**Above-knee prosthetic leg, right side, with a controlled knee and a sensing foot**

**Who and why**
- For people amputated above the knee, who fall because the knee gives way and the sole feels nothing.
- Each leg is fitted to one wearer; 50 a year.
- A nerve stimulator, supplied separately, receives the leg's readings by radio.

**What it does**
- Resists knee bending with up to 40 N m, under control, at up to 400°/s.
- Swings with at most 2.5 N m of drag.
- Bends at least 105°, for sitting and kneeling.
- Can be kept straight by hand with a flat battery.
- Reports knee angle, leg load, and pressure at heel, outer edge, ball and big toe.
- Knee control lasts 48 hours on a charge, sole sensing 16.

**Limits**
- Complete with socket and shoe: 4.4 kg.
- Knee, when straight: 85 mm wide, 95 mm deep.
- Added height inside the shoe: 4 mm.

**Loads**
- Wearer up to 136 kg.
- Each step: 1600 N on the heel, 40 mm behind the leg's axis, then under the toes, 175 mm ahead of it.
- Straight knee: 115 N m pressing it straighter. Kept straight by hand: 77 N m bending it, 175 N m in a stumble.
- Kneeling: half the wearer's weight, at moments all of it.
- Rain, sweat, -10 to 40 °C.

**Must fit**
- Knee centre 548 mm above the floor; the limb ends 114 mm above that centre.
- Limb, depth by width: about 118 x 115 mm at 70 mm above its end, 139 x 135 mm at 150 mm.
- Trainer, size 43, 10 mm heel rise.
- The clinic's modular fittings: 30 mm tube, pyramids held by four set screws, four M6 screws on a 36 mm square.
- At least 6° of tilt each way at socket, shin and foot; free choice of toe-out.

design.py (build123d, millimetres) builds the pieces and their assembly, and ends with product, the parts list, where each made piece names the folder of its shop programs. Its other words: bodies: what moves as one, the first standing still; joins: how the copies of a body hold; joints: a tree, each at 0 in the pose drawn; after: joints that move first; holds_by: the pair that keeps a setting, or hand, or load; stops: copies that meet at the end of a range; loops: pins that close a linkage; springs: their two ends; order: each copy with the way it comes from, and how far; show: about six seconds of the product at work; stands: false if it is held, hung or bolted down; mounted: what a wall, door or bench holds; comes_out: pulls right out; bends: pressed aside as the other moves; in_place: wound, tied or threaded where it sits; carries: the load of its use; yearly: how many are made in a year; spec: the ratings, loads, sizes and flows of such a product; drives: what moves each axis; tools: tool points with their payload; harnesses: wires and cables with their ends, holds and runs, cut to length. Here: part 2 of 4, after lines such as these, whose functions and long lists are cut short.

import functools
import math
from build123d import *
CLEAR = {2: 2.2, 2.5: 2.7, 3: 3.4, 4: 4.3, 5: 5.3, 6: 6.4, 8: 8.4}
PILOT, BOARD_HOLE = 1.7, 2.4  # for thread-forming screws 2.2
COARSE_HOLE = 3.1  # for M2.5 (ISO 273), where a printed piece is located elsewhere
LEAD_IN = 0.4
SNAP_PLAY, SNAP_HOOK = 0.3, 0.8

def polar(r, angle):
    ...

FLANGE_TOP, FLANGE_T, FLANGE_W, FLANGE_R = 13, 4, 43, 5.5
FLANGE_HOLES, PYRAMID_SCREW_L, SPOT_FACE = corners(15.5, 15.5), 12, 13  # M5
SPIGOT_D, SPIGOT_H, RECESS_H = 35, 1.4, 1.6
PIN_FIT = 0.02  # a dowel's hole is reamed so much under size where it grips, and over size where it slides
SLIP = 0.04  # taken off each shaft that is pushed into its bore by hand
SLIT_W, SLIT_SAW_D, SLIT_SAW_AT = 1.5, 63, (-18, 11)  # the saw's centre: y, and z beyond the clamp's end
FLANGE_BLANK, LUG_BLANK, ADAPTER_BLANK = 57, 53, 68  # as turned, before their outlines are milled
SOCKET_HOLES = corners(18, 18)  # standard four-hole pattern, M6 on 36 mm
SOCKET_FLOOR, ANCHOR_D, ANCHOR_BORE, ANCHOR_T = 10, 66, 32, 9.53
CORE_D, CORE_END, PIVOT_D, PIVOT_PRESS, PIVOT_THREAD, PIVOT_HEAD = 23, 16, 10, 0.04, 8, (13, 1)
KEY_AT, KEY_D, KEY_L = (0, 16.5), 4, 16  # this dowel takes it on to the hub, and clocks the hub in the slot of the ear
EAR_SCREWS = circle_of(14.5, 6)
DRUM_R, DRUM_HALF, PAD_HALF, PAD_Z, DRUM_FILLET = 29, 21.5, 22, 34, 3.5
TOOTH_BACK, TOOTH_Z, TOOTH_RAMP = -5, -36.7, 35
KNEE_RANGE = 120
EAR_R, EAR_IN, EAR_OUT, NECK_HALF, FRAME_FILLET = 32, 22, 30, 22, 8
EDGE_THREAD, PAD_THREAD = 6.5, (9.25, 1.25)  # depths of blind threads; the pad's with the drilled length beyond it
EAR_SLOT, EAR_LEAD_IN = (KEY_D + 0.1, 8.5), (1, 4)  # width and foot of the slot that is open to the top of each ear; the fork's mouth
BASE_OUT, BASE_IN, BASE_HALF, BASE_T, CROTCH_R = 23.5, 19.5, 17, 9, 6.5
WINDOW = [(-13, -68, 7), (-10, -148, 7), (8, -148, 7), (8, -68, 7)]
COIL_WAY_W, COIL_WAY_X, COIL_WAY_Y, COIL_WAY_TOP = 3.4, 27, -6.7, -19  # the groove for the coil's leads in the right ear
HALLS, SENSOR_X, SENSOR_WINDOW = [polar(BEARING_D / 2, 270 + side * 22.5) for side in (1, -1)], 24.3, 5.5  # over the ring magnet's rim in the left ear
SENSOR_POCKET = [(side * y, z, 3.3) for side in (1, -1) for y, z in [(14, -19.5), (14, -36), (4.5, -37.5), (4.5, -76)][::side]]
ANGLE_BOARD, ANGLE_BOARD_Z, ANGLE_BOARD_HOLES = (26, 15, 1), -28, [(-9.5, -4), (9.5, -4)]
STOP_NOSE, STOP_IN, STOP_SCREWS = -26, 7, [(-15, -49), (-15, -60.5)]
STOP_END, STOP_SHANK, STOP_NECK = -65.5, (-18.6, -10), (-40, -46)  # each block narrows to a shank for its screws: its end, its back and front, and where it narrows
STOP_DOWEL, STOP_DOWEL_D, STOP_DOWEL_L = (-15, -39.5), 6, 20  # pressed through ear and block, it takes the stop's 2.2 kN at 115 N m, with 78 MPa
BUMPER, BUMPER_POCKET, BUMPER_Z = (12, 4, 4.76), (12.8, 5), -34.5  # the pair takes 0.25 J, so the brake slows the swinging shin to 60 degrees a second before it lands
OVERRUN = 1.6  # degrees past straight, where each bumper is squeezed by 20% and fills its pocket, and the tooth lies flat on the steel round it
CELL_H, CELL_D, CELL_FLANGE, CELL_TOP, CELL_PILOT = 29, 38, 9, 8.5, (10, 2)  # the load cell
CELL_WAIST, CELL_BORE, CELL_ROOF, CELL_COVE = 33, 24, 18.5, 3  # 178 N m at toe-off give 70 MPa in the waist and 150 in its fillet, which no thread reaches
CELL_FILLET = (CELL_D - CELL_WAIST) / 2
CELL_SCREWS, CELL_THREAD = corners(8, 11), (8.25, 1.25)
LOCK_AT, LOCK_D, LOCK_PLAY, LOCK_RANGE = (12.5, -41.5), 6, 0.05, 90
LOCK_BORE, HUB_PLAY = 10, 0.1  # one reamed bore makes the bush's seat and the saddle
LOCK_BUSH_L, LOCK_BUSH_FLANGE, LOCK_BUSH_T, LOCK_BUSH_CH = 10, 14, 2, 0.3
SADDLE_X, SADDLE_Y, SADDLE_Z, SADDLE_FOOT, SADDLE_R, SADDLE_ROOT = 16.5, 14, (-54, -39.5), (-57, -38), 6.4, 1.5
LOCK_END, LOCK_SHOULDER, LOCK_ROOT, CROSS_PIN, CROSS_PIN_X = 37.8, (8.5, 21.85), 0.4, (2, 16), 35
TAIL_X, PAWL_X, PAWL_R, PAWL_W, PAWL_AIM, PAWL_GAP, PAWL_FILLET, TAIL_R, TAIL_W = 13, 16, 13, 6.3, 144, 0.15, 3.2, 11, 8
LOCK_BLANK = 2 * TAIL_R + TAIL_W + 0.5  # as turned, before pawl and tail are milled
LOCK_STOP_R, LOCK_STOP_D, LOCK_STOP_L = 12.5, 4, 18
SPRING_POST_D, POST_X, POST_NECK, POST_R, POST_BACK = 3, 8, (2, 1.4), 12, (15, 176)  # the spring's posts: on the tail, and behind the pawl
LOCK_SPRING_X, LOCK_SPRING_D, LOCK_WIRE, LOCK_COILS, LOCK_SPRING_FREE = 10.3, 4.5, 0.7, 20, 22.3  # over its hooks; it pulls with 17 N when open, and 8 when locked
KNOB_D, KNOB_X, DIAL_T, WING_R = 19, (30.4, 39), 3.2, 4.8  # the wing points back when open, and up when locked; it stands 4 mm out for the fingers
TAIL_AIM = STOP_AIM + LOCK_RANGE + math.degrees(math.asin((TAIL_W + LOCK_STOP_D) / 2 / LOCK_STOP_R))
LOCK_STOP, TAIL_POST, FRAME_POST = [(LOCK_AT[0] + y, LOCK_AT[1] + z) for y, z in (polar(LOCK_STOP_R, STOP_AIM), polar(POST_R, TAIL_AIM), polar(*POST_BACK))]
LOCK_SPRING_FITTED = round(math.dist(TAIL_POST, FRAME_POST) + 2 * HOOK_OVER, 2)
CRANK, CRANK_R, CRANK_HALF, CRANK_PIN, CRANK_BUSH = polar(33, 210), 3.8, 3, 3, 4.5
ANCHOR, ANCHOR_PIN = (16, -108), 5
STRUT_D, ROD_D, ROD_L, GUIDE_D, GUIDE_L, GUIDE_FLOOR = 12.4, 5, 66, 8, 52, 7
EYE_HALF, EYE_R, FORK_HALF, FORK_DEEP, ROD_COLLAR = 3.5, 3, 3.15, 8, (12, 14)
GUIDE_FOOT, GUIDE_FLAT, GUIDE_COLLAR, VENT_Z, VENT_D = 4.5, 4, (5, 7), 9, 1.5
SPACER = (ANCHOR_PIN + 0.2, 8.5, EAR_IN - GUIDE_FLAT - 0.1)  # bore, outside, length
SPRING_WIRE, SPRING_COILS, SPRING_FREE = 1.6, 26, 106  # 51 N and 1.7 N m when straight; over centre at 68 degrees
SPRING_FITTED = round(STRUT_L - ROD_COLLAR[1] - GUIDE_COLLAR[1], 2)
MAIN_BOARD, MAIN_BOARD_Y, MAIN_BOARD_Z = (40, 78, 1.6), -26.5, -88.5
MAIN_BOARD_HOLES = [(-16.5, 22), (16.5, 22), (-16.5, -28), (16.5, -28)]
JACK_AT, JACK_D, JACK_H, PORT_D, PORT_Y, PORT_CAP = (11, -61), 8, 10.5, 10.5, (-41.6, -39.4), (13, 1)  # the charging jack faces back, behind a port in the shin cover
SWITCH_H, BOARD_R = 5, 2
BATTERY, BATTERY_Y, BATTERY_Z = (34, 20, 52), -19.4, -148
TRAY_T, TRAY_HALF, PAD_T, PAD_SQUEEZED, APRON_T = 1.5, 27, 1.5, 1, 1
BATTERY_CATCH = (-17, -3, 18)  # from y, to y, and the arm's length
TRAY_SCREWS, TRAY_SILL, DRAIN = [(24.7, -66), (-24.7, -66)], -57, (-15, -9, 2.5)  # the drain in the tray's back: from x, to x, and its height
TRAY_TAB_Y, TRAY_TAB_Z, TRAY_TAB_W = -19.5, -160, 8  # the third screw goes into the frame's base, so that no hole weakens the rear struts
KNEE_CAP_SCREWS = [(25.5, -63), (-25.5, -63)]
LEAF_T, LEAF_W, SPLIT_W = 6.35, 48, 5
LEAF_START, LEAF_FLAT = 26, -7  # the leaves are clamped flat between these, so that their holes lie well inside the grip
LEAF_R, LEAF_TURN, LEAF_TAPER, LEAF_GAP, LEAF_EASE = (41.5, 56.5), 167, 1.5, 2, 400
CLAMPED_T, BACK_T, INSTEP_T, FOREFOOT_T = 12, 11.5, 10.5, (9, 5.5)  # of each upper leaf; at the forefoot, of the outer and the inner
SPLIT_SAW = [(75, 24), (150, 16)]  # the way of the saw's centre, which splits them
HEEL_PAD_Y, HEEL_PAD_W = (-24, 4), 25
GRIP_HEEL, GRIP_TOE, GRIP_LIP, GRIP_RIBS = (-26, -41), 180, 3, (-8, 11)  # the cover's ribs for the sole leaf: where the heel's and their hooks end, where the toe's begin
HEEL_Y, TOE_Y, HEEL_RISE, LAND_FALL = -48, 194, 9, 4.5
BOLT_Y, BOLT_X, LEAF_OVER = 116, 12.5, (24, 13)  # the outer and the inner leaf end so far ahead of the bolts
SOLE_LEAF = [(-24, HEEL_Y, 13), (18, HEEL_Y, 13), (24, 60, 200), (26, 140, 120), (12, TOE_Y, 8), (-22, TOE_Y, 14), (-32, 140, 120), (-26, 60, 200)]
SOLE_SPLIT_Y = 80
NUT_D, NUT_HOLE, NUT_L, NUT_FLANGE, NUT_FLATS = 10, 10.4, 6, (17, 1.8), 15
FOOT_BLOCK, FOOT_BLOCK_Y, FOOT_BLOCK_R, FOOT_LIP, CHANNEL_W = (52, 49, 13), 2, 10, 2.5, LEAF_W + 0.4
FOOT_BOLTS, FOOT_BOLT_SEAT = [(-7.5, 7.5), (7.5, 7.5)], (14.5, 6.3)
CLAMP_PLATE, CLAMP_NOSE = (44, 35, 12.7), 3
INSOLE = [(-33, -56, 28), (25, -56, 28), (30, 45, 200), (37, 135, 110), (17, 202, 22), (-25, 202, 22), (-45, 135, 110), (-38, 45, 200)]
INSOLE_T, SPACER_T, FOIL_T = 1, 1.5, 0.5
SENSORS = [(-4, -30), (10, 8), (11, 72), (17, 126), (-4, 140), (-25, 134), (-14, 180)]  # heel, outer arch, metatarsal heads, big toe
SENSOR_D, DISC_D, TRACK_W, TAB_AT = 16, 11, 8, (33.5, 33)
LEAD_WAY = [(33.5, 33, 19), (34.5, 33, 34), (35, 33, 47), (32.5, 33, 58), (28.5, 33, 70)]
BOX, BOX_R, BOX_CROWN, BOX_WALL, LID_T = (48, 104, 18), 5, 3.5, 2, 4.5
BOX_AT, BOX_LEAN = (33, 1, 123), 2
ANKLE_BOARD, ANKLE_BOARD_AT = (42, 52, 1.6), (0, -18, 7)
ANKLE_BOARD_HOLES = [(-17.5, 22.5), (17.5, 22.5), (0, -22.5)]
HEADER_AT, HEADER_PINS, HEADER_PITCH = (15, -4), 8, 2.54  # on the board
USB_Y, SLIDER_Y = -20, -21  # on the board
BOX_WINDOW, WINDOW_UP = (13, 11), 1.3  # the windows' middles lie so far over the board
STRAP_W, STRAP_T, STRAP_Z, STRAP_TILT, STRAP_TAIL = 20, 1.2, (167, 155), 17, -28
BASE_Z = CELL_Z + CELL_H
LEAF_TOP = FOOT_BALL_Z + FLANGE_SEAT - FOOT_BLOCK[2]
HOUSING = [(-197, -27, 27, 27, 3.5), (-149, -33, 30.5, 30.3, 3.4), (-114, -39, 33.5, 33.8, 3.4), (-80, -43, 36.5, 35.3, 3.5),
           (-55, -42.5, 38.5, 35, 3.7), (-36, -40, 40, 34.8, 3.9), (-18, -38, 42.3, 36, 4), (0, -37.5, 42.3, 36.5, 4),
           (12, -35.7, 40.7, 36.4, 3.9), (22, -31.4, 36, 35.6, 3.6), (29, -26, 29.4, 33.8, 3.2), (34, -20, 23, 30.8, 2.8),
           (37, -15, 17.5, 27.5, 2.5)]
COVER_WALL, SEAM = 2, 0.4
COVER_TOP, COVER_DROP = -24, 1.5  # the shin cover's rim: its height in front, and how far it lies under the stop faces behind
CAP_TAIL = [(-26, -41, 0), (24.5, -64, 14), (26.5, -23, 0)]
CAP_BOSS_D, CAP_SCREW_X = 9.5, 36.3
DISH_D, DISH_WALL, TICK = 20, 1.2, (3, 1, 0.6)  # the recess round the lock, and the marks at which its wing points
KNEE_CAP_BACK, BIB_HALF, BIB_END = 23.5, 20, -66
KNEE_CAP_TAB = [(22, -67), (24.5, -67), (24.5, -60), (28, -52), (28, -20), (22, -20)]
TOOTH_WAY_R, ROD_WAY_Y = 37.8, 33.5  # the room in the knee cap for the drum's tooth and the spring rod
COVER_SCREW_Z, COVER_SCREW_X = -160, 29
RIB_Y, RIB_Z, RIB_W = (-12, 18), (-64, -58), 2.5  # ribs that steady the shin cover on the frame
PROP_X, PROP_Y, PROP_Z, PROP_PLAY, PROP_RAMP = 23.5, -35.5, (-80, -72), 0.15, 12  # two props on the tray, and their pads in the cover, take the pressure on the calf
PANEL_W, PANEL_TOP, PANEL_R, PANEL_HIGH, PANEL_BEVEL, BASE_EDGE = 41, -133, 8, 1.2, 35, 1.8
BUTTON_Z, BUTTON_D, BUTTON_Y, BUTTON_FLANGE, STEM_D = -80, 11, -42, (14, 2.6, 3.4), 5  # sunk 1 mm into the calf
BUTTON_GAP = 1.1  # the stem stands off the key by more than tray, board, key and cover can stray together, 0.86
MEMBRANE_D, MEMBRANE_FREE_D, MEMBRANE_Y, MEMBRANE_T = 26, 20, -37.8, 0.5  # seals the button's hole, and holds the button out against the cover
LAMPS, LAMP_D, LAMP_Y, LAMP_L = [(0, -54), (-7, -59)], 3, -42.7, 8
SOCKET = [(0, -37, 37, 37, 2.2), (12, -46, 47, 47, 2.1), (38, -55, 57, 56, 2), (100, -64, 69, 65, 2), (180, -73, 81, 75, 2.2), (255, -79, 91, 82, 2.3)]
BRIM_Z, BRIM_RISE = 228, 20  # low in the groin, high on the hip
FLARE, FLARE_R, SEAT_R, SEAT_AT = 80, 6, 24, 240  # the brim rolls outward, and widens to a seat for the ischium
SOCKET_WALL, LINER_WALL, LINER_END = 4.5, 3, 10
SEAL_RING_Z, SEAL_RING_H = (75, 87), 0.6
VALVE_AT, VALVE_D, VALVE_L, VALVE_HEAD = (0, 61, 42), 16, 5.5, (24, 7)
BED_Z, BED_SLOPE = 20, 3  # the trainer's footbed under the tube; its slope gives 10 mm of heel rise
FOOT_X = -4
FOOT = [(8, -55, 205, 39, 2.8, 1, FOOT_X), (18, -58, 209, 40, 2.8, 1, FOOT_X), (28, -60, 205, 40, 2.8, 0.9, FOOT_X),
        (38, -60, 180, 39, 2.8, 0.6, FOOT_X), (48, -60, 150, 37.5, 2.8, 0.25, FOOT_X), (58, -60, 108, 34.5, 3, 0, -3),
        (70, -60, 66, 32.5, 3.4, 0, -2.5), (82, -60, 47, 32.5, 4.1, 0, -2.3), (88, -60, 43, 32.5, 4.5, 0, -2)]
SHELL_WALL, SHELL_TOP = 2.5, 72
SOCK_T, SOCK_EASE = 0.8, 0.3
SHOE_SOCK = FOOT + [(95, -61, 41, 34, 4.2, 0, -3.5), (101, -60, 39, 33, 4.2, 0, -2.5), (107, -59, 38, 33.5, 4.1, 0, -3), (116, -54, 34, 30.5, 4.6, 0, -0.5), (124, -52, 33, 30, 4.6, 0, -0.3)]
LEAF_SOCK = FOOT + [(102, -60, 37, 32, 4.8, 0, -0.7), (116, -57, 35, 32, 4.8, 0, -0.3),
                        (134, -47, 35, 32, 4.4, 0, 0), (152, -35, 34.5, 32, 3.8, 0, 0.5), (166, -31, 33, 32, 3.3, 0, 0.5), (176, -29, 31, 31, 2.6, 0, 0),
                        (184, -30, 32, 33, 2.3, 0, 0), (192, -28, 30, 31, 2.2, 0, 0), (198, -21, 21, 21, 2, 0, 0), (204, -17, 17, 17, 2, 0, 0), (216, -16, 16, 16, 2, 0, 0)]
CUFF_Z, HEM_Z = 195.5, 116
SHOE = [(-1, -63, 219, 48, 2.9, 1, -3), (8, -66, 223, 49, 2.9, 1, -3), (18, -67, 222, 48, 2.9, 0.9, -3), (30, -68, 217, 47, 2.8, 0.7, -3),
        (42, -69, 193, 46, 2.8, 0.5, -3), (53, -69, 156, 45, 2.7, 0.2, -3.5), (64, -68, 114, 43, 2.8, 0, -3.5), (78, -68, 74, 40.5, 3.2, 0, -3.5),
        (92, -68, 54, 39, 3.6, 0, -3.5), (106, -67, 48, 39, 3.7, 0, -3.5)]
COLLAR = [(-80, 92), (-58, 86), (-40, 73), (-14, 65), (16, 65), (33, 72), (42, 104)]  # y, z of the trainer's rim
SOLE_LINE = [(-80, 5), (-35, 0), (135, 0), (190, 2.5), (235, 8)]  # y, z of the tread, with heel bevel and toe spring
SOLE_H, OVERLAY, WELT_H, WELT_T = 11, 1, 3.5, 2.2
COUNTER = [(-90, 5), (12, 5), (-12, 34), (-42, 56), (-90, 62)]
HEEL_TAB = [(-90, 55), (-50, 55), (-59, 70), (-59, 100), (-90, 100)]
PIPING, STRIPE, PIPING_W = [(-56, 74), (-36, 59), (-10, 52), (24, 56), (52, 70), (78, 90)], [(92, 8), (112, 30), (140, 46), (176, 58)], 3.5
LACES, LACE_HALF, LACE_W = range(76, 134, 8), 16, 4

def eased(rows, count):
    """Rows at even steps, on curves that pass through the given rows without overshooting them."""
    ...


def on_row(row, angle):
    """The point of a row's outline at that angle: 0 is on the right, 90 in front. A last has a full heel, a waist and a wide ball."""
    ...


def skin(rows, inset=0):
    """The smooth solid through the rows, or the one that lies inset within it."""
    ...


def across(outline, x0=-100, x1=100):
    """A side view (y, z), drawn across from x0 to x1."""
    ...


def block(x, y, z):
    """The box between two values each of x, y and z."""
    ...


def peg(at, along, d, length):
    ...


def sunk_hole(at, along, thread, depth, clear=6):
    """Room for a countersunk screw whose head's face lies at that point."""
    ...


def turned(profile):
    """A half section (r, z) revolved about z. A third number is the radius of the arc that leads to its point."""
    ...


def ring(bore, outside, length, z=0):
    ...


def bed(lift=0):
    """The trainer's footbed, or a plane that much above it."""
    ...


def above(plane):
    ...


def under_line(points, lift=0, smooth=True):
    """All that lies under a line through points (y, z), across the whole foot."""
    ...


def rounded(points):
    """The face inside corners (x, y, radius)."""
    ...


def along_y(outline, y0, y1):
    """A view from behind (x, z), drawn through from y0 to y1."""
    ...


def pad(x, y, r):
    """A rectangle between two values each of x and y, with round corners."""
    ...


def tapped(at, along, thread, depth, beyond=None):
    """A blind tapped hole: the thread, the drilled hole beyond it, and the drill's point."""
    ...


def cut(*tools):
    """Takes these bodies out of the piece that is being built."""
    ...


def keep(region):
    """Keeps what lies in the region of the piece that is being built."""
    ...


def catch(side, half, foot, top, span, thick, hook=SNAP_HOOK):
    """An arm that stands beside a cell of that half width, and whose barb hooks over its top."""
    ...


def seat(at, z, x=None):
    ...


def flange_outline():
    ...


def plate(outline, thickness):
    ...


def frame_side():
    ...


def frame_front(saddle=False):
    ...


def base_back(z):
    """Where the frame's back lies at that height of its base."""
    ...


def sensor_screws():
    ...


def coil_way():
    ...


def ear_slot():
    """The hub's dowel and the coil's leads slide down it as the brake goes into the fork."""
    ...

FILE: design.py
def make_frame():
    with BuildPart() as frame:
        add(across(frame_side(), -EAR_OUT, EAR_OUT))
        keep(along_y(frame_front(saddle=True), -EAR_R - 1, EAR_R + 1))
        extrude(pad((0, EAR_IN), (-2 * EAR_R, SADDLE_Y), SADDLE_ROOT), SADDLE_Z[0] - 2 * SADDLE_R, mode=Mode.SUBTRACT)  # the pawl's room, behind the saddle
        cut(across(WINDOW))
        cut(*[peg((-EAR_OUT, *at), (1, 0, 0), d, 2 * EAR_OUT) for at, d in (((0, 0), PIVOT_D), (ANCHOR, ANCHOR_PIN - PIN_FIT), (STOP_DOWEL, STOP_DOWEL_D - PIN_FIT))])
        for side in (1, -1):
            cut(*[sunk_hole((side * EAR_OUT, *at), (-side, 0, 0), 4, EAR_OUT) for at in EAR_SCREWS],
                *[sunk_hole((side * EAR_OUT, *at), (-side, 0, 0), 5, EAR_OUT) for at in STOP_SCREWS],
                tapped((side * BASE_OUT, 0, COVER_SCREW_Z), (-side, 0, 0), 3, EDGE_THREAD))
        cut(across(coil_way(), COIL_WAY_X, EAR_OUT), across(ear_slot()))
        cut(*[peg((0, *at), (1, 0, 0), d, EAR_OUT) for at, d in ((LOCK_AT, LOCK_BORE), (LOCK_STOP, LOCK_STOP_D - PIN_FIT), (FRAME_POST, SPRING_POST_D - PIN_FIT))])
        cut(across(SENSOR_POCKET, -EAR_OUT, -SENSOR_X))
        cut(*[peg((0, *at), (-1, 0, 0), SENSOR_WINDOW, EAR_OUT) for at in HALLS], *[peg((0, *at), (-1, 0, 0), 2, EAR_OUT) for at in sensor_screws()])
        cut(*[peg((x, y, BASE_Z), (0, 0, 1), CLEAR[5], BASE_T) for x, y in CELL_SCREWS], peg((0, 0, BASE_Z), (0, 0, 1), CELL_PILOT[0], BASE_T))
        cut(*[tapped((x, -NECK_HALF, z), (0, 1, 0), 2.5, EDGE_THREAD) for x, z in TRAY_SCREWS], *[tapped((x, NECK_HALF, z), (0, -1, 0), 2.5, EDGE_THREAD) for x, z in KNEE_CAP_SCREWS])
        cut(tapped((0, base_back(TRAY_TAB_Z), TRAY_TAB_Z), (0, 1, 0), 2.5, EDGE_THREAD))
    return frame.part


def stop_z(y, under=0):
    """The height at y of the plane in which the back of the drum's pad lies at full flexion."""
    c, s = polar(1, KNEE_RANGE)
    return (-PAD_HALF - under - c * y) / s


def stop_y(z):
    """Where the back of the drum's tooth lies at that height, once the bumpers have given way."""
    return TOOTH_BACK + z * math.tan(math.radians(OVERRUN))


def stop_outline():
    front, (upper, lower) = stop_y(-DRUM_R), STOP_NECK
    return rounded([(front, stop_z(front), 1.6), (STOP_NOSE, stop_z(STOP_NOSE), 1), (STOP_NOSE, stop_z(STOP_NOSE) - 3, 2),
                    *[(y, STOP_END, 4) for y in STOP_SHANK], (STOP_SHANK[1], lower, 6.5), (stop_y(upper), upper, 3)])


def bumper_pocket():
    (wide, high), middle = BUMPER_POCKET, (EAR_IN - STOP_IN) / 2
    return pad((BUMPER_Z - high / 2, BUMPER_Z + high / 2), (middle - wide / 2, middle + wide / 2), 1.6)


def make_stop_block():
    with BuildPart() as stop:
        extrude(stop_outline(), EAR_IN - STOP_IN)
        with Locations(STOP_SCREWS):
            Hole(5 / 2)
        with Locations(STOP_DOWEL):
            Hole((STOP_DOWEL_D - PIN_FIT) / 2)
        cut(across(bumper_pocket(), TOOTH_BACK - BUMPER[2], 0))
    return stop.part


def bumper_outline():
    return pad((-BUMPER[0] / 2, BUMPER[0] / 2), (-BUMPER[1] / 2, BUMPER[1] / 2), 1.5)


def make_bumper():
    return plate(bumper_outline(), BUMPER[2])


def lock_profile(stock=0):
    r, (shoulder, end) = (LOCK_D - LOCK_PLAY) / 2 + stock, LOCK_SHOULDER
    return [(0, TAIL_X), (LOCK_BLANK / 2, TAIL_X), (LOCK_BLANK / 2, DRUM_HALF), (shoulder / 2, DRUM_HALF), (shoulder / 2, end), (r + LOCK_ROOT, end), (r, end + LOCK_ROOT, LOCK_ROOT),
            (r, LOCK_END - LEAD_IN - stock), (r - stock - LEAD_IN, LOCK_END), (0, LOCK_END)]


def pawl_outline():
    """The pawl as it stands when the lock is open."""
    hub = (LOCK_BORE - HUB_PLAY) / 2
    with BuildSketch() as pawl:
        add(Rot(0, 0, PAWL_AIM + LOCK_RANGE) * pad((0, 2 * PAWL_R), (-PAWL_W / 2, PAWL_W / 2), 0))
        Circle(PAWL_R, mode=Mode.INTERSECT)
        fillet([v for v in pawl.vertices() if math.hypot(v.X, v.Y) > hub], 0.4)
        Circle(hub)
        fillet([v for v in pawl.vertices() if abs(math.hypot(v.X, v.Y) - hub) < 1e-4 and v.Y < -0.1], PAWL_FILLET)
    return pawl.face()


def tail_outline():
    """The lever for the spring, which swings past the saddle's end."""
    with BuildSketch() as tail:
        Circle((LOCK_BORE - HUB_PLAY) / 2)
        SlotCenterPoint(polar(TAIL_R / 2, TAIL_AIM), polar(TAIL_R, TAIL_AIM), TAIL_W)
        fillet([v for v in tail.vertices() if abs(math.hypot(v.X, v.Y) - (LOCK_BORE - HUB_PLAY) / 2) < 1e-4], PAWL_FILLET)
    return tail.face()


def make_lock_pin():
    with BuildPart() as pin:
        add(turned(lock_profile()))
        for outline, start, end in ((tail_outline(), TAIL_X, PAWL_X), (pawl_outline(), PAWL_X, DRUM_HALF)):
            with BuildSketch(Plane.XY.offset(start)):
                Circle(LOCK_BLANK)
                add(outline, mode=Mode.SUBTRACT)
            extrude(amount=end - start, mode=Mode.SUBTRACT)
        cut(peg((-LOCK_D, 0, CROSS_PIN_X), (1, 0, 0), CROSS_PIN[0], 2 * LOCK_D))
        with Locations(polar(POST_R, TAIL_AIM)):
            Hole((SPRING_POST_D - PIN_FIT) / 2)
    return pin.part


def make_lock_knob():
    (under, top), r = KNOB_X, KNOB_D / 2
    with BuildPart() as knob:
        with BuildSketch(Plane.XY.offset(under)):
            add(rounded([(-r, -1.8, 0.8), (0, -WING_R, 12), (r - 0.5, -3, 2), (r - 0.5, 3, 2), (0, WING_R, 12), (-r, 1.8, 0.8)]))
        extrude(amount=top - under)
        chamfer(knob.edges().group_by(Axis.Z)[-1], LEAD_IN)
        add(peg((0, 0, under), (0, 0, 1), KNOB_D + 0.2, DIAL_T))
        cut(peg((0, 0, EAR_OUT), (0, 0, 1), LOCK_BUSH_FLANGE + 0.8, LOCK_BUSH_T + 0.2), peg((0, 0, 0), (0, 0, 1), LOCK_D + 0.2, LOCK_END))
        cut(peg((-KNOB_D, 0, CROSS_PIN_X), (1, 0, 0), CROSS_PIN[0], 2 * KNOB_D))
    return knob.part


def make_lock_spring():
    bore, eye = LOCK_SPRING_D - 2 * LOCK_WIRE, LOCK_SPRING_D / 2
    with BuildPart() as spring:
        with BuildSketch(Plane.XZ):  # the hooks
            SlotCenterPoint((0, LOCK_SPRING_FITTED / 2), (0, eye), LOCK_SPRING_D)
            SlotCenterPoint((0, LOCK_SPRING_FITTED / 2), (0, eye), bore, mode=Mode.SUBTRACT)
        extrude(amount=LOCK_WIRE / 2, both=True)
        add(ring(bore, LOCK_SPRING_D, LOCK_SPRING_FITTED - 2 * eye - bore, eye + bore / 2))
    return spring.part


def load_cell_profile():
    pilot, top, bore, waist, under = (CELL_PILOT[0] - SLIP) / 2, CELL_H + CELL_PILOT[1], CELL_BORE / 2, CELL_WAIST / 2, CELL_H - CELL_TOP
    return [(0, CELL_ROOF), (bore - CELL_COVE, CELL_ROOF), (bore, CELL_ROOF - CELL_COVE, CELL_COVE), (bore, RECESS_H), (SPIGOT_D / 2, RECESS_H), (SPIGOT_D / 2, LEAD_IN), (SPIGOT_D / 2 + LEAD_IN, 0),
            (FLANGE_BLANK / 2, 0), (FLANGE_BLANK / 2, CELL_FLANGE), (CELL_D / 2, CELL_FLANGE), (waist, CELL_FLANGE + CELL_FILLET, CELL_FILLET), (waist, under - CELL_FILLET), (CELL_D / 2, under, CELL_FILLET),
            (CELL_D / 2, CELL_H - 0.5), (CELL_D / 2 - 0.5, CELL_H), (pilot, CELL_H), (pilot, top - LEAD_IN), (pilot - LEAD_IN, top), (0, top)]


def make_load_cell():
    with BuildPart() as cell:
        add(turned(load_cell_profile()))
        extrude(flange_outline(), 2 * CELL_H, mode=Mode.INTERSECT)
        with Locations(FLANGE_HOLES):
            Hole(5 / 2)
        cut(*[tapped((x, y, CELL_H), (0, 0, -1), 5, *CELL_THREAD) for x, y in CELL_SCREWS])
    return cell.part


def rod_profile():
    r = (ROD_D - 0.06) / 2
    return [(0, -EYE_HALF), (STRUT_D / 2, -EYE_HALF), (STRUT_D / 2, ROD_COLLAR[1]), (GUIDE_D / 2 + 0.5, ROD_COLLAR[1]), (GUIDE_D / 2 + 0.5, ROD_COLLAR[1] + 4), (r, ROD_COLLAR[1] + 6),
            (r, ROD_L - LEAD_IN), (r - LEAD_IN, ROD_L), (0, ROD_L)]


def make_spring_rod():
    with BuildPart() as rod:
        add(turned(rod_profile()))
        keep(across([(-EYE_HALF, -EYE_HALF, EYE_R), (EYE_HALF, -EYE_HALF, EYE_R), (EYE_HALF, ROD_COLLAR[0]), (STRUT_D, ROD_COLLAR[0]), (STRUT_D, ROD_L),
                     (-STRUT_D, ROD_L), (-STRUT_D, ROD_COLLAR[0]), (-EYE_HALF, ROD_COLLAR[0])]))
        cut(block((-FORK_HALF, FORK_HALF), (-STRUT_D, STRUT_D), (-EYE_HALF, FORK_DEEP)))
        cut(peg((-STRUT_D, 0, 0), (1, 0, 0), CRANK_PIN - PIN_FIT, 2 * STRUT_D))
    return rod.part


def guide_profile():
    r, bore = GUIDE_D / 2, ROD_D / 2
    return [(0, -GUIDE_FOOT), (STRUT_D / 2 - 1, -GUIDE_FOOT), (STRUT_D / 2, 1 - GUIDE_FOOT), (STRUT_D / 2, GUIDE_COLLAR[1]), (r, GUIDE_COLLAR[1]), (r, GUIDE_L - 2), (r - 0.6, GUIDE_L),
            (bore, GUIDE_L), (bore, GUIDE_FLOOR), (0, GUIDE_FLOOR - bore * math.tan(math.radians(20)))]


def make_spring_guide():
    with BuildPart() as guide:
        add(turned(guide_profile()))
        cut(*[block((side * GUIDE_FLAT, side * STRUT_D), (-STRUT_D, STRUT_D), (-GUIDE_FOOT, GUIDE_COLLAR[0])) for side in (1, -1)])
        cut(peg((-STRUT_D, 0, 0), (1, 0, 0), ANCHOR_PIN + 0.1, 2 * STRUT_D), peg((0, 0, VENT_Z), (1, 0, 0), VENT_D, GUIDE_D))
    return guide.part


def make_spacer():
    return ring(*SPACER)


def make_assist_spring():
    return ring(STRUT_D - 2 * SPRING_WIRE, STRUT_D, SPRING_FITTED)


# ======== Foot

def walk(start, heading, legs):
    """Places (point, heading) along a leaf's middle line or face. A leg is a length, or a radius and an angle."""
    places = [(Vector(*start), heading)]
    for leg in legs:
        at, heading = places[-1]
        r, turn = leg if isinstance(leg, tuple) else (0, 0)
        chord = 2 * r * abs(math.sin(math.radians(turn / 2))) if turn else leg
        places.append((at + Vector(*polar(chord, heading + turn / 2)), heading + turn))
    return places


def leaf_side(start, heading, legs):
    places = walk(start, heading, legs)
    with BuildSketch() as side:
        with BuildLine():
            for way in (1, -1):
                edge = [at + Vector(*polar(way * LEAF_T / 2, angle + 90)) for at, angle in places]
                for a, b, (_, angle), leg in zip(edge, edge[1:], places, legs):
                    TangentArc(a, b, tangent=polar(1, angle)) if isinstance(leg, tuple) else Line(a, b)
            for at, angle in (places[0], places[-1]):
                Line(at + Vector(*polar(LEAF_T / 2, angle + 90)), at + Vector(*polar(LEAF_T / 2, angle - 90)))
        make_face()
    return side.sketch


LEAF_BED = bed(2 * INSOLE_T + SPACER_T + 2 * SOCK_T + SHELL_WALL)


def sole_path():
    """Heel, arch, the land for the bolts, and toe; heel and toe lie on the bed."""
    start, legs = (HEEL_Y, LEAF_T / 2), [15, (80, HEEL_RISE), 34, (150, -HEEL_RISE - LAND_FALL), 0, (150, LAND_FALL)]
    legs[4] = (walk(start, 0, legs)[-1][0].Y - LEAF_T / 2) / math.sin(math.radians(LAND_FALL))
    return start, 0, legs + [TOE_Y - walk(start, 0, legs)[-1][0].X]


def land():
    """The underside of the sole leaf between the forefoot bolts, in that leaf's coordinates."""
    at = walk(*sole_path())[4][0]
    return Pos(0, BOLT_Y, at.Y - (BOLT_Y - at.X) * math.tan(math.radians(LAND_FALL))) * Rot(-LAND_FALL, 0, 0) * Pos(0, 0, -LEAF_T / 2)


FOREFOOT = Location(LEAF_BED) * land()


def upper_face(level, shift, over):
    """Legs and places of a leaf's face: from under the foot block, back round the ankle and forward onto the land. Level 0 is the outermost."""
    turn = LEAF_TURN - level * LEAF_TAPER
    ease = 180 - turn - LAND_FALL - BED_SLOPE
    start = (LEAF_START, LEAF_TOP - level * CLAMPED_T)
    legs = [LEAF_START - LEAF_FLAT - shift, (LEAF_R[0] - level * CLAMPED_T, 90), (LEAF_R[1] - level * INSTEP_T, turn - 90), 0, (LEAF_EASE, ease)]

    def end():
        at = walk(start, 180, legs)[-1][0]
        return Plane(FOREFOOT).to_local_coords(Vector(0, at.X, at.Y))
    legs[3] = (end().Z - LEAF_T - sum(FOREFOOT_T[:level])) / math.sin(math.radians(ease))
    legs.append(over - end().Y)
    return legs, walk(start, 180, legs)


def upper_outline(layer):
    faces = [upper_face(level, level * (BACK_T - CLAMPED_T) + layer * LEAF_GAP, LEAF_OVER[layer]) for level in (layer, layer + 1)]
    with BuildSketch() as side:
        with BuildLine():
            for legs, places in faces:
                for leg, (a, angle), (b, _) in zip(legs, places, places[1:]):
                    TangentArc(a, b, tangent=polar(1, angle)) if isinstance(leg, tuple) else Line(a, b)
            for k in (0, -1):
                Line(*[places[k][0] for _, places in faces])
        make_face()
    return side.face()


def upper_leaf(layer):
    with BuildPart() as leaf:
        add(across(upper_outline(layer), -LEAF_W / 2, LEAF_W / 2))
        with BuildSketch(Plane.YZ):
            SlotCenterPoint((Vector(SPLIT_SAW[0]) + Vector(SPLIT_SAW[1])) / 2, SPLIT_SAW[1], SLIT_SAW_D)
        extrude(amount=SPLIT_W / 2, both=True, mode=Mode.SUBTRACT)
        cut(*[FOREFOOT * peg((x, 0, 0), (0, 0, 1), CLEAR[6], 4 * LEAF_T) for x in (-BOLT_X, BOLT_X)])
        cut(*[peg((x, y, LEAF_TOP), (0, 0, -1), CLEAR[8], 3 * CLAMPED_T) for x, y in FOOT_BOLTS])
    return leaf.part


def heel_pad_outline():
    """Fills the gap between the sole leaf and the outer leaf, and takes the heel's load straight up."""
    with BuildSketch() as gap:
        add(pad(HEEL_PAD_Y, (BED_Z, LEAF_TOP - LEAF_R[1]), 0))
        add([upper_outline(0), Pos(LEAF_BED.origin.Y, LEAF_BED.origin.Z) * Rot(0, 0, -BED_SLOPE) * leaf_side(*sole_path())], mode=Mode.SUBTRACT)
    return gap.faces().sort_by(Axis.Y)[1]


def make_heel_pad():
    return plate(heel_pad_outline(), HEEL_PAD_W)


def make_outer_leaf():
    return upper_leaf(0)


def make_inner_leaf():
    return upper_leaf(1)


def sole_outline(stretch=lambda y: y):
    """The sole leaf from above; stretch gives each y's place on the flat blank."""
    with BuildSketch() as plan:
        add(rounded([(x, stretch(y), r) for x, y, r in SOLE_LEAF]))
        with Locations((0, stretch(SOLE_SPLIT_Y) + 100)):
            SlotOverall(200, SPLIT_W, rotation=90, mode=Mode.SUBTRACT)
    return plan.face()


def make_sole_leaf():
    with BuildPart() as leaf:
        add(across(leaf_side(*sole_path())))
        extrude(sole_outline(), 30, both=True, mode=Mode.INTERSECT)
        cut(*[land() * peg((x, 0, -1), (0, 0, 1), NUT_HOLE, 2 * LEAF_T) for x in (-BOLT_X, BOLT_X)])
    return leaf.part


def sleeve_nut_profile():
    r, (flange, thick) = NUT_D / 2, NUT_FLANGE
    return [(6 / 2, -thick), (flange / 2 - 0.5, -thick), (flange / 2, 0.5 - thick), (flange / 2, 0), (r, 0), (r, NUT_L - LEAD_IN), (r - LEAD_IN, NUT_L), (6 / 2, NUT_L)]


def make_sleeve_nut():
    with BuildPart() as nut:
        add(turned(sleeve_nut_profile()))
        Box(NUT_FLATS, 30, 30, mode=Mode.INTERSECT)
    return nut.part


def foot_block_outline():
    return pad((-FOOT_BLOCK[0] / 2, FOOT_BLOCK[0] / 2), (FOOT_BLOCK_Y - FOOT_BLOCK[1] / 2, FOOT_BLOCK_Y + FOOT_BLOCK[1] / 2), FOOT_BLOCK_R)


def make_foot_block():
    top = FOOT_BLOCK[2]
    with BuildPart() as body:
        extrude(Pos(0, 0, -FOOT_LIP) * foot_block_outline(), top + FOOT_LIP)
        cut(block((-CHANNEL_W / 2, CHANNEL_W / 2), (-50, 50), (-FOOT_LIP, 0)))
        cut(peg((0, 0, top), (0, 0, -1), SPIGOT_D, RECESS_H))
        with Locations([(x, y, top) for x, y in FOOT_BOLTS]):
            CounterBoreHole(CLEAR[8] / 2, FOOT_BOLT_SEAT[0] / 2, FOOT_BOLT_SEAT[1])
        with Locations(FLANGE_HOLES):
            Hole(5 / 2)
    return body.part


def clamp_plate_outline():
    return pad((-CLAMP_PLATE[0] / 2, CLAMP_PLATE[0] / 2), (LEAF_START - CLAMP_PLATE[1], LEAF_START), 5)


def make_clamp_plate():
    back, thick = LEAF_START - CLAMP_PLATE[1], CLAMP_PLATE[2]
    with BuildPart() as body:
        extrude(clamp_plate_outline(), thick)
        keep(across([(back, 0), (LEAF_START, 0), (LEAF_START, thick), (back, thick, CLAMP_NOSE)]))  # the leaves bend over this edge
        with Locations(FOOT_BOLTS):
            Hole(8 / 2)
    return body.part


def make_anchor_plate():
    with BuildPart() as body:
        add(ring(ANCHOR_BORE, ANCHOR_D, ANCHOR_T))
        with Locations(SOCKET_HOLES):
            Hole(6 / 2)
    return body.part

# ======== Knee covers and electronics tray

@functools.cache
def housing_shell():
    """The whole skin of the knee as one wall, with the bosses and ribs that stand inside it. The covers are cut from it."""
    with BuildPart() as room:
        add(skin(HOUSING, COVER_WALL))
        inside = [block((-50, 50), (-50, 50), (HOUSING[0][0] - 1, HOUSING[0][0] + COVER_WALL))]
        for side in (1, -1):
            inside += [peg((side * (EAR_OUT + PIVOT_HEAD[1]), 0, 0), (side, 0, 0), CAP_BOSS_D, 10), peg((side * BASE_OUT, 0, COVER_SCREW_Z), (side, 0, 0), CAP_BOSS_D, 10),
                       tongue(side, 50),
                       *[block((side * (EAR_OUT + 0.1), side * 40), (y - RIB_W / 2, y + RIB_W / 2), RIB_Z) for y in RIB_Y],
                       across([(-50, PROP_Z[0]), (PROP_Y, PROP_Z[0]), (PROP_Y, PROP_Z[1]), (PROP_Y - 4, PROP_Z[1] + PROP_RAMP), (-50, PROP_Z[1] + PROP_RAMP)], side * PROP_X - RIB_W, side * PROP_X + RIB_W)]
        cut(*inside, peg((EAR_OUT + SEAM, *LOCK_AT), (1, 0, 0), DISH_D + 2 * DISH_WALL, 10),
            peg((0, MEMBRANE_Y, BUTTON_Z), (0, -1, 0), MEMBRANE_D + 1, 10), peg((JACK_AT[0], PORT_Y[1], JACK_AT[1]), (0, -1, 0), PORT_CAP[0] + 2.5, 10))
    with BuildPart() as shell:
        add(skin(HOUSING))
        fillet(shell.faces().sort_by(Axis.Z)[0].edges(), BASE_EDGE)
        cut(room.part)
    return shell.part


def tongue(side, out):
    """A rib on each side cap, which closes the slot in the ear."""
    half = EAR_SLOT[0] / 2 - 0.2
    return block((side * (EAR_IN + 1), side * out), (-half, half), (KEY_AT[1] + KEY_D, EAR_R - 0.1))


def shin_region(grow):
    """The shin cover from the side, without the side caps' tails."""
    back, level = -60, 5.4
    with BuildSketch() as side:
        Polygon((back, -210), (60, -210), (60, COVER_TOP), (level, COVER_TOP), (back, stop_z(back, COVER_DROP)), align=None)
        if grow:
            offset(amount=grow)
    return side.face()


def cap_tail(grow):
    with BuildSketch() as tail:
        add(rounded(CAP_TAIL + [(CAP_TAIL[0][0], 0, 0)]))
        if grow:
            offset(amount=grow)
    return tail.face()


def bib(grow):
    """The knee cap's tongue, which runs down the front of the shin cover."""
    half = BIB_HALF + grow
    return along_y(rounded([(-half, 0, 0), (-half, BIB_END - grow, half - 1), (half, BIB_END - grow, half - 1), (half, 0, 0)]), KNEE_CAP_BACK + 2, 60)


def make_shin_cover():
    (base, back), (z, y) = HOUSING[0][:2], HOUSING[1][:2]
    with BuildPart() as panel:  # stands out of the lower calf, with a bevelled edge
        with BuildSketch(Plane((0, back + 3.5, base), x_dir=(1, 0, 0), z_dir=(0, base - z, y - back))):
            add(pad((-PANEL_W / 2, PANEL_W / 2), (0, PANEL_TOP - base), PANEL_R))
        extrude(amount=6, taper=PANEL_BEVEL)
        keep(skin(HOUSING, -PANEL_HIGH))
        cut(skin(HOUSING, COVER_WALL / 2))
    port = (JACK_AT[0], PORT_Y[0], JACK_AT[1])
    with BuildPart() as cover:
        add([housing_shell(), panel.part])
        keep(across(shin_region(0)))
        cut(across(cap_tail(SEAM)), bib(SEAM), peg((0, 0, BUTTON_Z), (0, -1, 0), BUTTON_D + 0.5, 60), peg(port, (0, 1, 0), PORT_D, 10),
            *[peg((x, 0, z), (0, -1, 0), LAMP_D + 0.3, 60) for x, z in LAMPS],
            *[sunk_hole((side * COVER_SCREW_X, 0, COVER_SCREW_Z), (-side, 0, 0), 3, 10) for side in (1, -1)])
        cut(peg((0, BUTTON_Y + BUTTON_FLANGE[1], BUTTON_Z), (0, 1, 0), MEMBRANE_FREE_D, 10), peg(port, (0, -1, 0), PORT_CAP[0] + SEAM, 10))
        with BuildSketch(Plane.XY.offset(HOUSING[0][0])):  # clear of the pyramid, so that all load passes through the load cell
            RectangleRounded(FLANGE_W + 1.6, FLANGE_W + 1.6, FLANGE_R + 0.8)
        extrude(amount=COVER_WALL + 0.5, both=True, mode=Mode.SUBTRACT)
    return cover.part


def make_knee_cap():
    """The wearer kneels on it, so its wall is 4.5 mm thick midway between the ears and 3 beside them, and has a backing that lies on both."""
    with BuildPart() as region:
        add([block((SEAM - EAR_OUT, EAR_OUT - SEAM), (KNEE_CAP_BACK, 60), (COVER_TOP + SEAM, 50)), bib(0)])
    with BuildSketch() as way:
        Circle(TOOTH_WAY_R)
        Rectangle(ROD_WAY_Y, TOOTH_WAY_R, align=(Align.MIN, Align.MAX))
    with BuildPart() as backing:
        add(skin(HOUSING, COVER_WALL / 2))
        keep(block((-EAR_OUT, EAR_OUT), (NECK_HALF, 60), (COVER_TOP + SEAM, 50)))
        cut(across(way.face(), -EAR_IN - SEAM, EAR_IN + SEAM))
    with BuildPart() as cap:
        add([housing_shell(), backing.part])
        keep(region.part)
        add([across(KNEE_CAP_TAB, EAR_IN + 0.6, EAR_OUT - 1.7), across(KNEE_CAP_TAB, 1.7 - EAR_OUT, -EAR_IN - 0.6)])
        cut(across(frame_side()), *[peg((x, NECK_HALF - 1, z), (0, 1, 0), COARSE_HOLE, 6) for x, z in KNEE_CAP_SCREWS])
    return cap.part


def side_cap(side):
    with BuildSketch() as outline:
        Rectangle(110, 140)
        add(shin_region(SEAM), mode=Mode.SUBTRACT)
        add(cap_tail(0))
    with BuildPart() as cap:
        add(housing_shell())
        keep(across(outline.sketch, *sorted((side * EAR_OUT, side * 50))))
        add(tongue(side, EAR_OUT + 1))
        cut(sunk_hole((side * CAP_SCREW_X, 0, 0), (-side, 0, 0), 3, 10))
        if side > 0:
            long, wide, deep = TICK
            tick = block((0, 50), (-DISH_D / 2 - long, 0), (-wide / 2, wide / 2))
            cut(peg((0, *LOCK_AT), (1, 0, 0), DISH_D, 50))
            cut(*[Pos(0, *LOCK_AT) * Rot(turn, 0, 0) * tick - skin(HOUSING, deep) for turn in (0, -LOCK_RANGE)])
    return cap.part


def make_right_cap():
    return side_cap(1)


def make_left_cap():
    return side_cap(-1)


def make_tray():
    """Carries the battery in front and the main board behind; its sloping roof closes the back of the knee."""
    back, wide, front, floor = -NECK_HALF - TRAY_T, BATTERY[0] / 2 + SNAP_PLAY, BATTERY_Y + BATTERY[1], BATTERY_Z - TRAY_T
    posts, eaves = [(x, MAIN_BOARD_Z + y) for x, y in MAIN_BOARD_HOLES], stop_z(STOP_NOSE, COVER_DROP - APRON_T)
    right = [(wide + TRAY_T, floor, 1), (wide + TRAY_T, -128, 5), (TRAY_HALF, -119, 3), (TRAY_HALF + 1, -36, 0), (EAR_IN + 0.3, -36, 0), (EAR_IN + 0.3, TRAY_SILL, 0)]
    with BuildPart() as roof:
        add(across([(-NECK_HALF, stop_z(-NECK_HALF, COVER_DROP)), (-50, stop_z(-50, COVER_DROP)), (-50, stop_z(-50, COVER_DROP + TRAY_T)), (-NECK_HALF, stop_z(-NECK_HALF, COVER_DROP + TRAY_T))],
                   SEAM - EAR_OUT, EAR_OUT - SEAM))
        keep(skin(HOUSING, COVER_WALL + SEAM))
        cut(block((-EAR_IN - 0.3, EAR_IN + 0.3), (STOP_NOSE - 0.3, 0), (-70, 0)))
    with BuildPart() as tray:
        add(along_y(rounded(right + [(-x, z, r) for x, z, r in right[::-1]]), back, -NECK_HALF))
        keep(across(shin_region(0)))
        add([roof.part, block((-wide - TRAY_T, wide + TRAY_T), (-NECK_HALF, front + TRAY_T), (floor, BATTERY_Z + BATTERY[2] - 6))])
        add(across([(-NECK_HALF, TRAY_SILL - 1), (back, TRAY_SILL - 1), (STOP_NOSE, eaves), (STOP_NOSE + TRAY_T, eaves)], SEAM - STOP_IN, STOP_IN - SEAM))  # a weir between the stop blocks
        add([peg((x, -NECK_HALF, z), (0, -1, 0), 5.4, -NECK_HALF - MAIN_BOARD_Y) for x, z in posts + [(0, BUTTON_Z)]])
        low, high = TRAY_TAB_Z - TRAY_TAB_W / 2, TRAY_TAB_Z + TRAY_TAB_W / 2
        add(across([(TRAY_TAB_Y, low), (base_back(low), low), (base_back(floor), floor), (back, floor), (TRAY_TAB_Y, high)], -TRAY_TAB_W / 2, TRAY_TAB_W / 2))
        add([block((side * PROP_X - RIB_W / 2, side * PROP_X + RIB_W / 2), (PROP_Y + PROP_PLAY, back), PROP_Z) for side in (1, -1)])
        cut(block((-wide, wide), (BATTERY_Y - PAD_SQUEEZED, front), (BATTERY_Z, BATTERY_Z + BATTERY[2])))
        (y0, y1, arm), top = BATTERY_CATCH, BATTERY_Z + BATTERY[2] + SNAP_PLAY
        cut(block((-EAR_IN, EAR_IN), (y0 - 1, y1 + 1), (top - arm, top)))
        add([catch(side, BATTERY[0] / 2, top - arm, top, (y0, y1), TRAY_T) for side in (1, -1)])
        cut(*[peg((x, 0, z), (0, -1, 0), PILOT, 30) & block((-30, 30), (-30, -NECK_HALF + 0.9), (-200, 0)) for x, z in posts],
            *[peg((x, 0, z), (0, -1, 0), CLEAR[2.5], 25) for x, z in TRAY_SCREWS], peg((0, 0, TRAY_TAB_Z), (0, -1, 0), COARSE_HOLE, 25))
        cut(along_y(pad((2, 14), (BATTERY_Z + 1, BATTERY_Z + 10), 2), back - 1, BATTERY_Y))  # for the battery's leads
        cut(block(DRAIN[:2], (back, BATTERY_Y), (BATTERY_Z, BATTERY_Z + DRAIN[2])))  # water runs off behind the load cell
    return tray.part


ROOF = Rot(KNEE_RANGE - 90, 0, 0) * Pos(0, 0, -PAD_HALF - COVER_DROP)


def apron_outline():
    """A rubber sheet on the tray's roof. It presses on the stop blocks and laps over the shin cover's rim, so that water runs off outside."""
    with BuildSketch() as apron:
        add((ROOF.inverse() * skin(HOUSING, SEAM)) & pad((SEAM - EAR_OUT, EAR_OUT - SEAM), (-80, Plane(ROOF).to_local_coords(Vector(0, STOP_NOSE + 0.5, stop_z(STOP_NOSE + 0.5, COVER_DROP))).Y), 0))
    return apron.face()


def make_apron():
    return plate(apron_outline(), APRON_T)


def battery_pad_outline():
    return pad((-BATTERY[0] / 2 + 1, BATTERY[0] / 2 - 1), (11, BATTERY[2] - 6), 2)


def make_battery_pad():
    return plate(battery_pad_outline(), PAD_T)


def button_profile():
    r, (flange, near, far), back, stem = BUTTON_D / 2, BUTTON_FLANGE, MEMBRANE_Y - BUTTON_Y, MAIN_BOARD_Y - MAIN_BOARD[2] - SWITCH_H - BUTTON_Y - BUTTON_GAP
    return [(0, 0), (r - 0.5, 0), (r, 0.5), (r, near), (flange / 2, near), (flange / 2, far), (STEM_D / 2 + 1, far), (STEM_D / 2 + 1, back), (STEM_D / 2, back),
            (STEM_D / 2, stem - 0.8), (STEM_D / 2 - 0.8, stem), (0, stem)]


def make_button():
    return turned(button_profile())


def make_membrane():
    return ring(STEM_D, MEMBRANE_D, MEMBRANE_T)


def make_port_cap():
    r, (head, thick), long = PORT_D / 2 + 0.2, PORT_CAP, PORT_Y[1] - PORT_Y[0] + 0.6
    return turned([(0, -thick), (head / 2 - 0.5, -thick), (head / 2, 0.5 - thick), (head / 2, 0), (r, 0), (r, long - 0.6), (r - 0.6, long), (0, long)])


def light_pipe_profile():
    r = LAMP_D / 2
    return [(0, 0), (r - 0.3, 0), (r, 0.3), (r, LAMP_L), (0, LAMP_L)]


def make_light_pipe():
    return turned(light_pipe_profile())


def board(size, holes):
    with BuildPart() as pcb:
        with BuildSketch():
            RectangleRounded(size[0], size[1], BOARD_R)
            with Locations(holes):
                Circle(BOARD_HOLE / 2, mode=Mode.SUBTRACT)
        extrude(amount=size[2])
    return pcb.part


def make_main_board():
    return board(MAIN_BOARD, MAIN_BOARD_HOLES)


def make_angle_board():
    return board(ANGLE_BOARD, ANGLE_BOARD_HOLES)


def make_ankle_board():
    return board(ANKLE_BOARD, ANKLE_BOARD_HOLES)


# ======== Socket

@functools.cache
def socket_rows():
    return eased(SOCKET, 200)


def on_socket(angle, z):
    """A point of the socket's outside."""
    a, b = next(pair for pair in zip(socket_rows(), socket_rows()[1:]) if pair[1][0] >= z)
    return on_row([u + (v - u) * (z - a[0]) / (b[0] - a[0]) for u, v in zip(a, b)], angle)


def cup_section(angle, insets, floors):
    """Runs of points: up the outside of a wall and its flare, round its lip, and down its inside."""
    r = FLARE_R + (SEAT_R - FLARE_R) * math.cos(math.radians(angle - SEAT_AT) / 2) ** 8
    top, faces = BRIM_Z + polar(BRIM_RISE, angle)[0] - SOCKET_WALL - r, []
    for inset, floor in zip(insets, floors):
        face = []
        for share in (0, 0.03, 0.07, 0.13, 0.22, 0.35, 0.5, 0.65, 0.8, 0.9, 0.96, 1):
            at = on_socket(angle, floor + share * (top - floor))
            along = (on_socket(angle + 1, at.Z) - on_socket(angle - 1, at.Z)).normalized()
            out = along.cross(on_socket(angle, at.Z + 1) - at).normalized()
            face.append(at - (out if share else Vector(out.X, out.Y, 0) / (1 - out.Z ** 2)) * inset)
        roll = Axis((0, 0, 0), along)
        faces += [face, [at + out * r - (out * (r + inset)).rotate(roll, FLARE * k / 4) for k in range(5)]]
    lip = (faces[1][-1] + faces[3][-1]) / 2
    return [*faces[:2], [lip + (faces[1][-1] - lip).rotate(roll, -45 * k) for k in range(5)], faces[3][::-1], faces[2][::-1]]


def cup(insets, floors):
    """The wall between two depths under the socket's outside, closed between two heights."""
    around = 24
    sections = [cup_section(180 + (k + 0.5) * 360 / around, insets, floors) for k in range(around)]
    bands = [[Wire([Edge.make_spline(list(points), periodic=True, parameters=list(range(around + 1)))]) for points in zip(*runs)] for runs in zip(*sections)]
    return Solid(Shell([Face(bands[0][0]), *[Shell.make_loft(wires).face() for wires in bands], Face(bands[-1][-1])]))


def make_socket():
    with BuildPart() as socket:
        add(cup((0, SOCKET_WALL), (0, SOCKET_FLOOR + ANCHOR_T)))
        add(peg(VALVE_AT, (0, -1, 0), VALVE_HEAD[0] + 2, 12) - skin(SOCKET, SOCKET_WALL / 2))
        cut(ring(ANCHOR_BORE - SEAM, ANCHOR_D + SEAM, ANCHOR_T + 1, SOCKET_FLOOR))  # the anchor plate lies flush, so that the liner's whole end is borne
        cut(peg(VALVE_AT, (0, -1, 0), VALVE_D + SEAM, 20), *[peg((x, y, -1), (0, 0, 1), CLEAR[6], SOCKET_FLOOR + 2) for x, y in SOCKET_HOLES])
    return socket.part


def lining(rows, outer, wall, floor, thick=None):
    """A bag that follows a skin: its outside lies outer within it, and it stands on the plane floor."""
    with BuildPart() as bag:
        add(skin(rows, outer) & above(floor))
        cut(skin(rows, outer + wall) & above(floor.offset(thick or wall)))
    return bag.part


def make_liner():
    """It covers the socket's brim, and its ring seals against the socket's wall above the valve."""
    floor = SOCKET_FLOOR + ANCHOR_T
    with BuildPart() as liner:
        add(cup((SOCKET_WALL, SOCKET_WALL + LINER_WALL), (floor, floor + LINER_END)))
        add((skin(SOCKET, SOCKET_WALL - SEAL_RING_H) & block((-99, 99), (-99, 99), SEAL_RING_Z)) - skin(SOCKET, SOCKET_WALL + LINER_WALL / 2))
    return liner.part


def make_valve():
    r, head, high = VALVE_D / 2, VALVE_HEAD[0] / 2, VALVE_HEAD[1]
    return turned([(0, -VALVE_L), (r, -VALVE_L), (r, 0), (head, 0), (head, high - 3), (head - 2, high - 1.5), (5, high - 1.5), (5, high), (0, high)])


# ======== Foot cover, socks, insole and trainer

INSOLE_H = 2 * INSOLE_T + SPACER_T


def grips(grow):
    """Ribs that stand round the sole leaf's heel and toe, and hook over them. The sock bridges the ribs, and lies between them and the leaf."""
    room = SOCK_T + SOCK_EASE - grow
    top = LEAF_T + SOCK_T + SOCK_EASE + GRIP_LIP + grow
    with BuildPart() as walls:
        add([block((-60, 60), (-80, GRIP_HEEL[0] + grow), (-5, top)), block((-60, 60), (GRIP_TOE - grow, 230), (-5, 30))])
        with BuildSketch(Plane.XY.offset(-5)) as plan:
            add(rounded(SOLE_LEAF))
            offset(amount=room)
        pocket = extrude(plan.sketch, 40, mode=Mode.PRIVATE)
        cut(pocket - block((-60, 60), (-80, GRIP_HEEL[1] + grow), (LEAF_T + room, 40)) - block((-60, 60), (GRIP_TOE - 5, 230), (LEAF_T + room, 40)))
        if not grow:
            keep(Part() + [block((FOOT_X + x - SHELL_WALL / 2, FOOT_X + x + SHELL_WALL / 2), (-90, 240), (-9, 40)) for x in GRIP_RIBS]
                 + [block((-70, 70), (y, y + SHELL_WALL), (-9, 40)) for y in (GRIP_HEEL[0] - 2 * SHELL_WALL, GRIP_TOE + SHELL_WALL)])
    return LEAF_BED * walls.part


def foot_room(grow):
    """The inside of the foot cover, less a layer of that thickness."""
    return (skin(LEAF_SOCK if grow else FOOT, SHELL_WALL + grow) & above(LEAF_BED.offset(max(grow - SOCK_EASE, 0) - SOCK_T))) - grips(min(grow, SOCK_T + 0.2))


def make_foot_cover():
    with BuildPart() as cover:
        add(skin(FOOT) & above(bed(INSOLE_H + SOCK_T)))
        cut(foot_room(0))
        cut(above(Plane.XY.offset(SHELL_TOP)))
    return cover.part


def make_leaf_sock():
    with BuildPart() as sock:
        add(foot_room(SOCK_EASE))
        cut(foot_room(SOCK_EASE + SOCK_T))
        cut(above(Plane.XY.offset(CUFF_Z)))
    return sock.part


def make_shoe_sock():
    with BuildPart() as sock:
        add(lining(SHOE_SOCK, -SOCK_T - SOCK_EASE, SOCK_T, bed(INSOLE_H)))
        cut(above(Plane.XY.offset(HEM_Z)))
    return sock.part


def foil_outline(grow=0):
    """The sensor foil: a spine, a branch to each sensor and a tab on the outer side."""
    with BuildSketch() as foil:
        branches = [(SENSORS[0], SENSORS[4]), *[((FOOT_X, y - 18), (x, y)) for x, y in SENSORS[1:4] + SENSORS[5:6]], (SENSORS[4], SENSORS[6]), ((FOOT_X, TAB_AT[1]), (TAB_AT[0] - 2, TAB_AT[1]))]
        for a, b in branches:
            SlotCenterPoint(((a[0] + b[0]) / 2, (a[1] + b[1]) / 2), b, TRACK_W + 2 * grow)
        with Locations(SENSORS):
            Circle(SENSOR_D / 2 + grow)
    return foil.face()


def insole_spacer_outline():
    with BuildSketch() as spacer:
        add(rounded(INSOLE))
        add(foil_outline(0.5), mode=Mode.SUBTRACT)
    return spacer.face()


def make_insole_layer():
    return plate(rounded(INSOLE), INSOLE_T)


def make_insole_spacer():
    return plate(insole_spacer_outline(), SPACER_T)


def make_load_disc():
    with BuildPart() as disc:
        Cylinder(DISC_D / 2, SPACER_T - FOIL_T, align=(Align.CENTER, Align.CENTER, Align.MIN))
    return disc.part


@functools.cache
def shoe_room():
    return skin(SHOE_SOCK, -SOCK_T - 2 * SOCK_EASE) & above(bed())


def make_trainer_sole():
    with BuildPart() as sole:
        add(skin(SHOE, -OVERLAY))
        keep(under_line(SOLE_LINE, SOLE_H, smooth=False) - under_line(SOLE_LINE, smooth=False))
        cut(shoe_room())
    return sole.part


def make_trainer_upper():
    with BuildSketch() as way:  # where the padding gives way to the insole's lead
        Polygon(*[(x + 2.5, z) for x, _, z in LEAD_WAY], (LEAD_WAY[-1][0] + 2.5, 80), (10, 80), (10, LEAD_WAY[0][2]), align=None)
    with BuildPart() as upper:
        add(skin(SHOE))
        keep(under_line(COLLAR) - under_line(SOLE_LINE, SOLE_H, smooth=False))
        cut(shoe_room())
        cut(along_y(way.sketch, TAB_AT[1] - 4.5, TAB_AT[1] + 4.5))
    return upper.part


def overlay(region, thick=OVERLAY):
    """What is sewn onto the trainer's upper within the region."""
    with BuildPart() as patch:
        add(region - under_line(SOLE_LINE, SOLE_H, smooth=False))
        keep(skin(SHOE, -thick))
        cut(skin(SHOE))
    return patch.part


def make_trainer_counter():
    return overlay(across(COUNTER) - under_line(SOLE_LINE, SOLE_H + WELT_H, smooth=False))


def make_trainer_tab():
    return overlay((across(HEEL_TAB) - across(COUNTER)) & under_line(COLLAR))


def make_trainer_welt():
    return overlay(across(COUNTER) & under_line(SOLE_LINE, SOLE_H + WELT_H, smooth=False), WELT_T)


def tape(points):
    with BuildSketch() as side:
        with BuildLine():
            Spline(*points)
        trace(line_width=PIPING_W)
    return overlay(across(side.sketch))


def make_trainer_lace():
    turns = [(FOOT_X + LACE_HALF * (-1) ** k, y) for k, y in enumerate(LACES)]
    with BuildSketch() as zigzag:
        for a, b in zip(turns, turns[1:]):
            SlotCenterPoint(((a[0] + b[0]) / 2, (a[1] + b[1]) / 2), b, LACE_W)
    return overlay(plate(Pos(0, 0, 40) * zigzag.face(), 60))


# ======== Ankle box

BOX_PLACE = Pos(BOX_AT) * Rot(0, BOX_LEAN, 0) * Location(Plane.YZ)
BOARD_TOP = ANKLE_BOARD_AT[2] + ANKLE_BOARD[2]
PLUG_AT = (HEADER_AT[0], HEADER_AT[1] + ANKLE_BOARD_AT[1])


def window_seats():
    """The box's windows for the charging plug, and for a fingertip on the switch; z points out from the inside of the wall."""
    return [seat((side * (BOX[0] / 2 - BOX_WALL), y + ANKLE_BOARD_AT[1], BOARD_TOP + WINDOW_UP), (side, 0, 0), (0, 1, 0)) for side, y in ((-1, USB_Y), (1, SLIDER_Y))]


def strap_turns():
    """The room between the edges of the strap's level turn and of its slanted turn."""
    band = block((-90, 90), (-90, 90), (-STRAP_W / 2, STRAP_W / 2))
    return Pos(0, 0, STRAP_Z[0]) * band, Pos(0, 0, STRAP_Z[1]) * Rot(0, STRAP_TILT, 0) * band


def box_outline():
    """Box and lid from outside, with their arched top."""
    x, y = BOX[0] / 2, BOX[1] / 2
    with BuildSketch() as outline:
        with BuildLine():
            Polyline((-x, y), (-x, -y), (x, -y), (x, y))
            ThreePointArc((x, y), (0, y + BOX_CROWN), (-x, y))
        make_face()
        fillet(outline.vertices(), BOX_R)
    return outline.face()
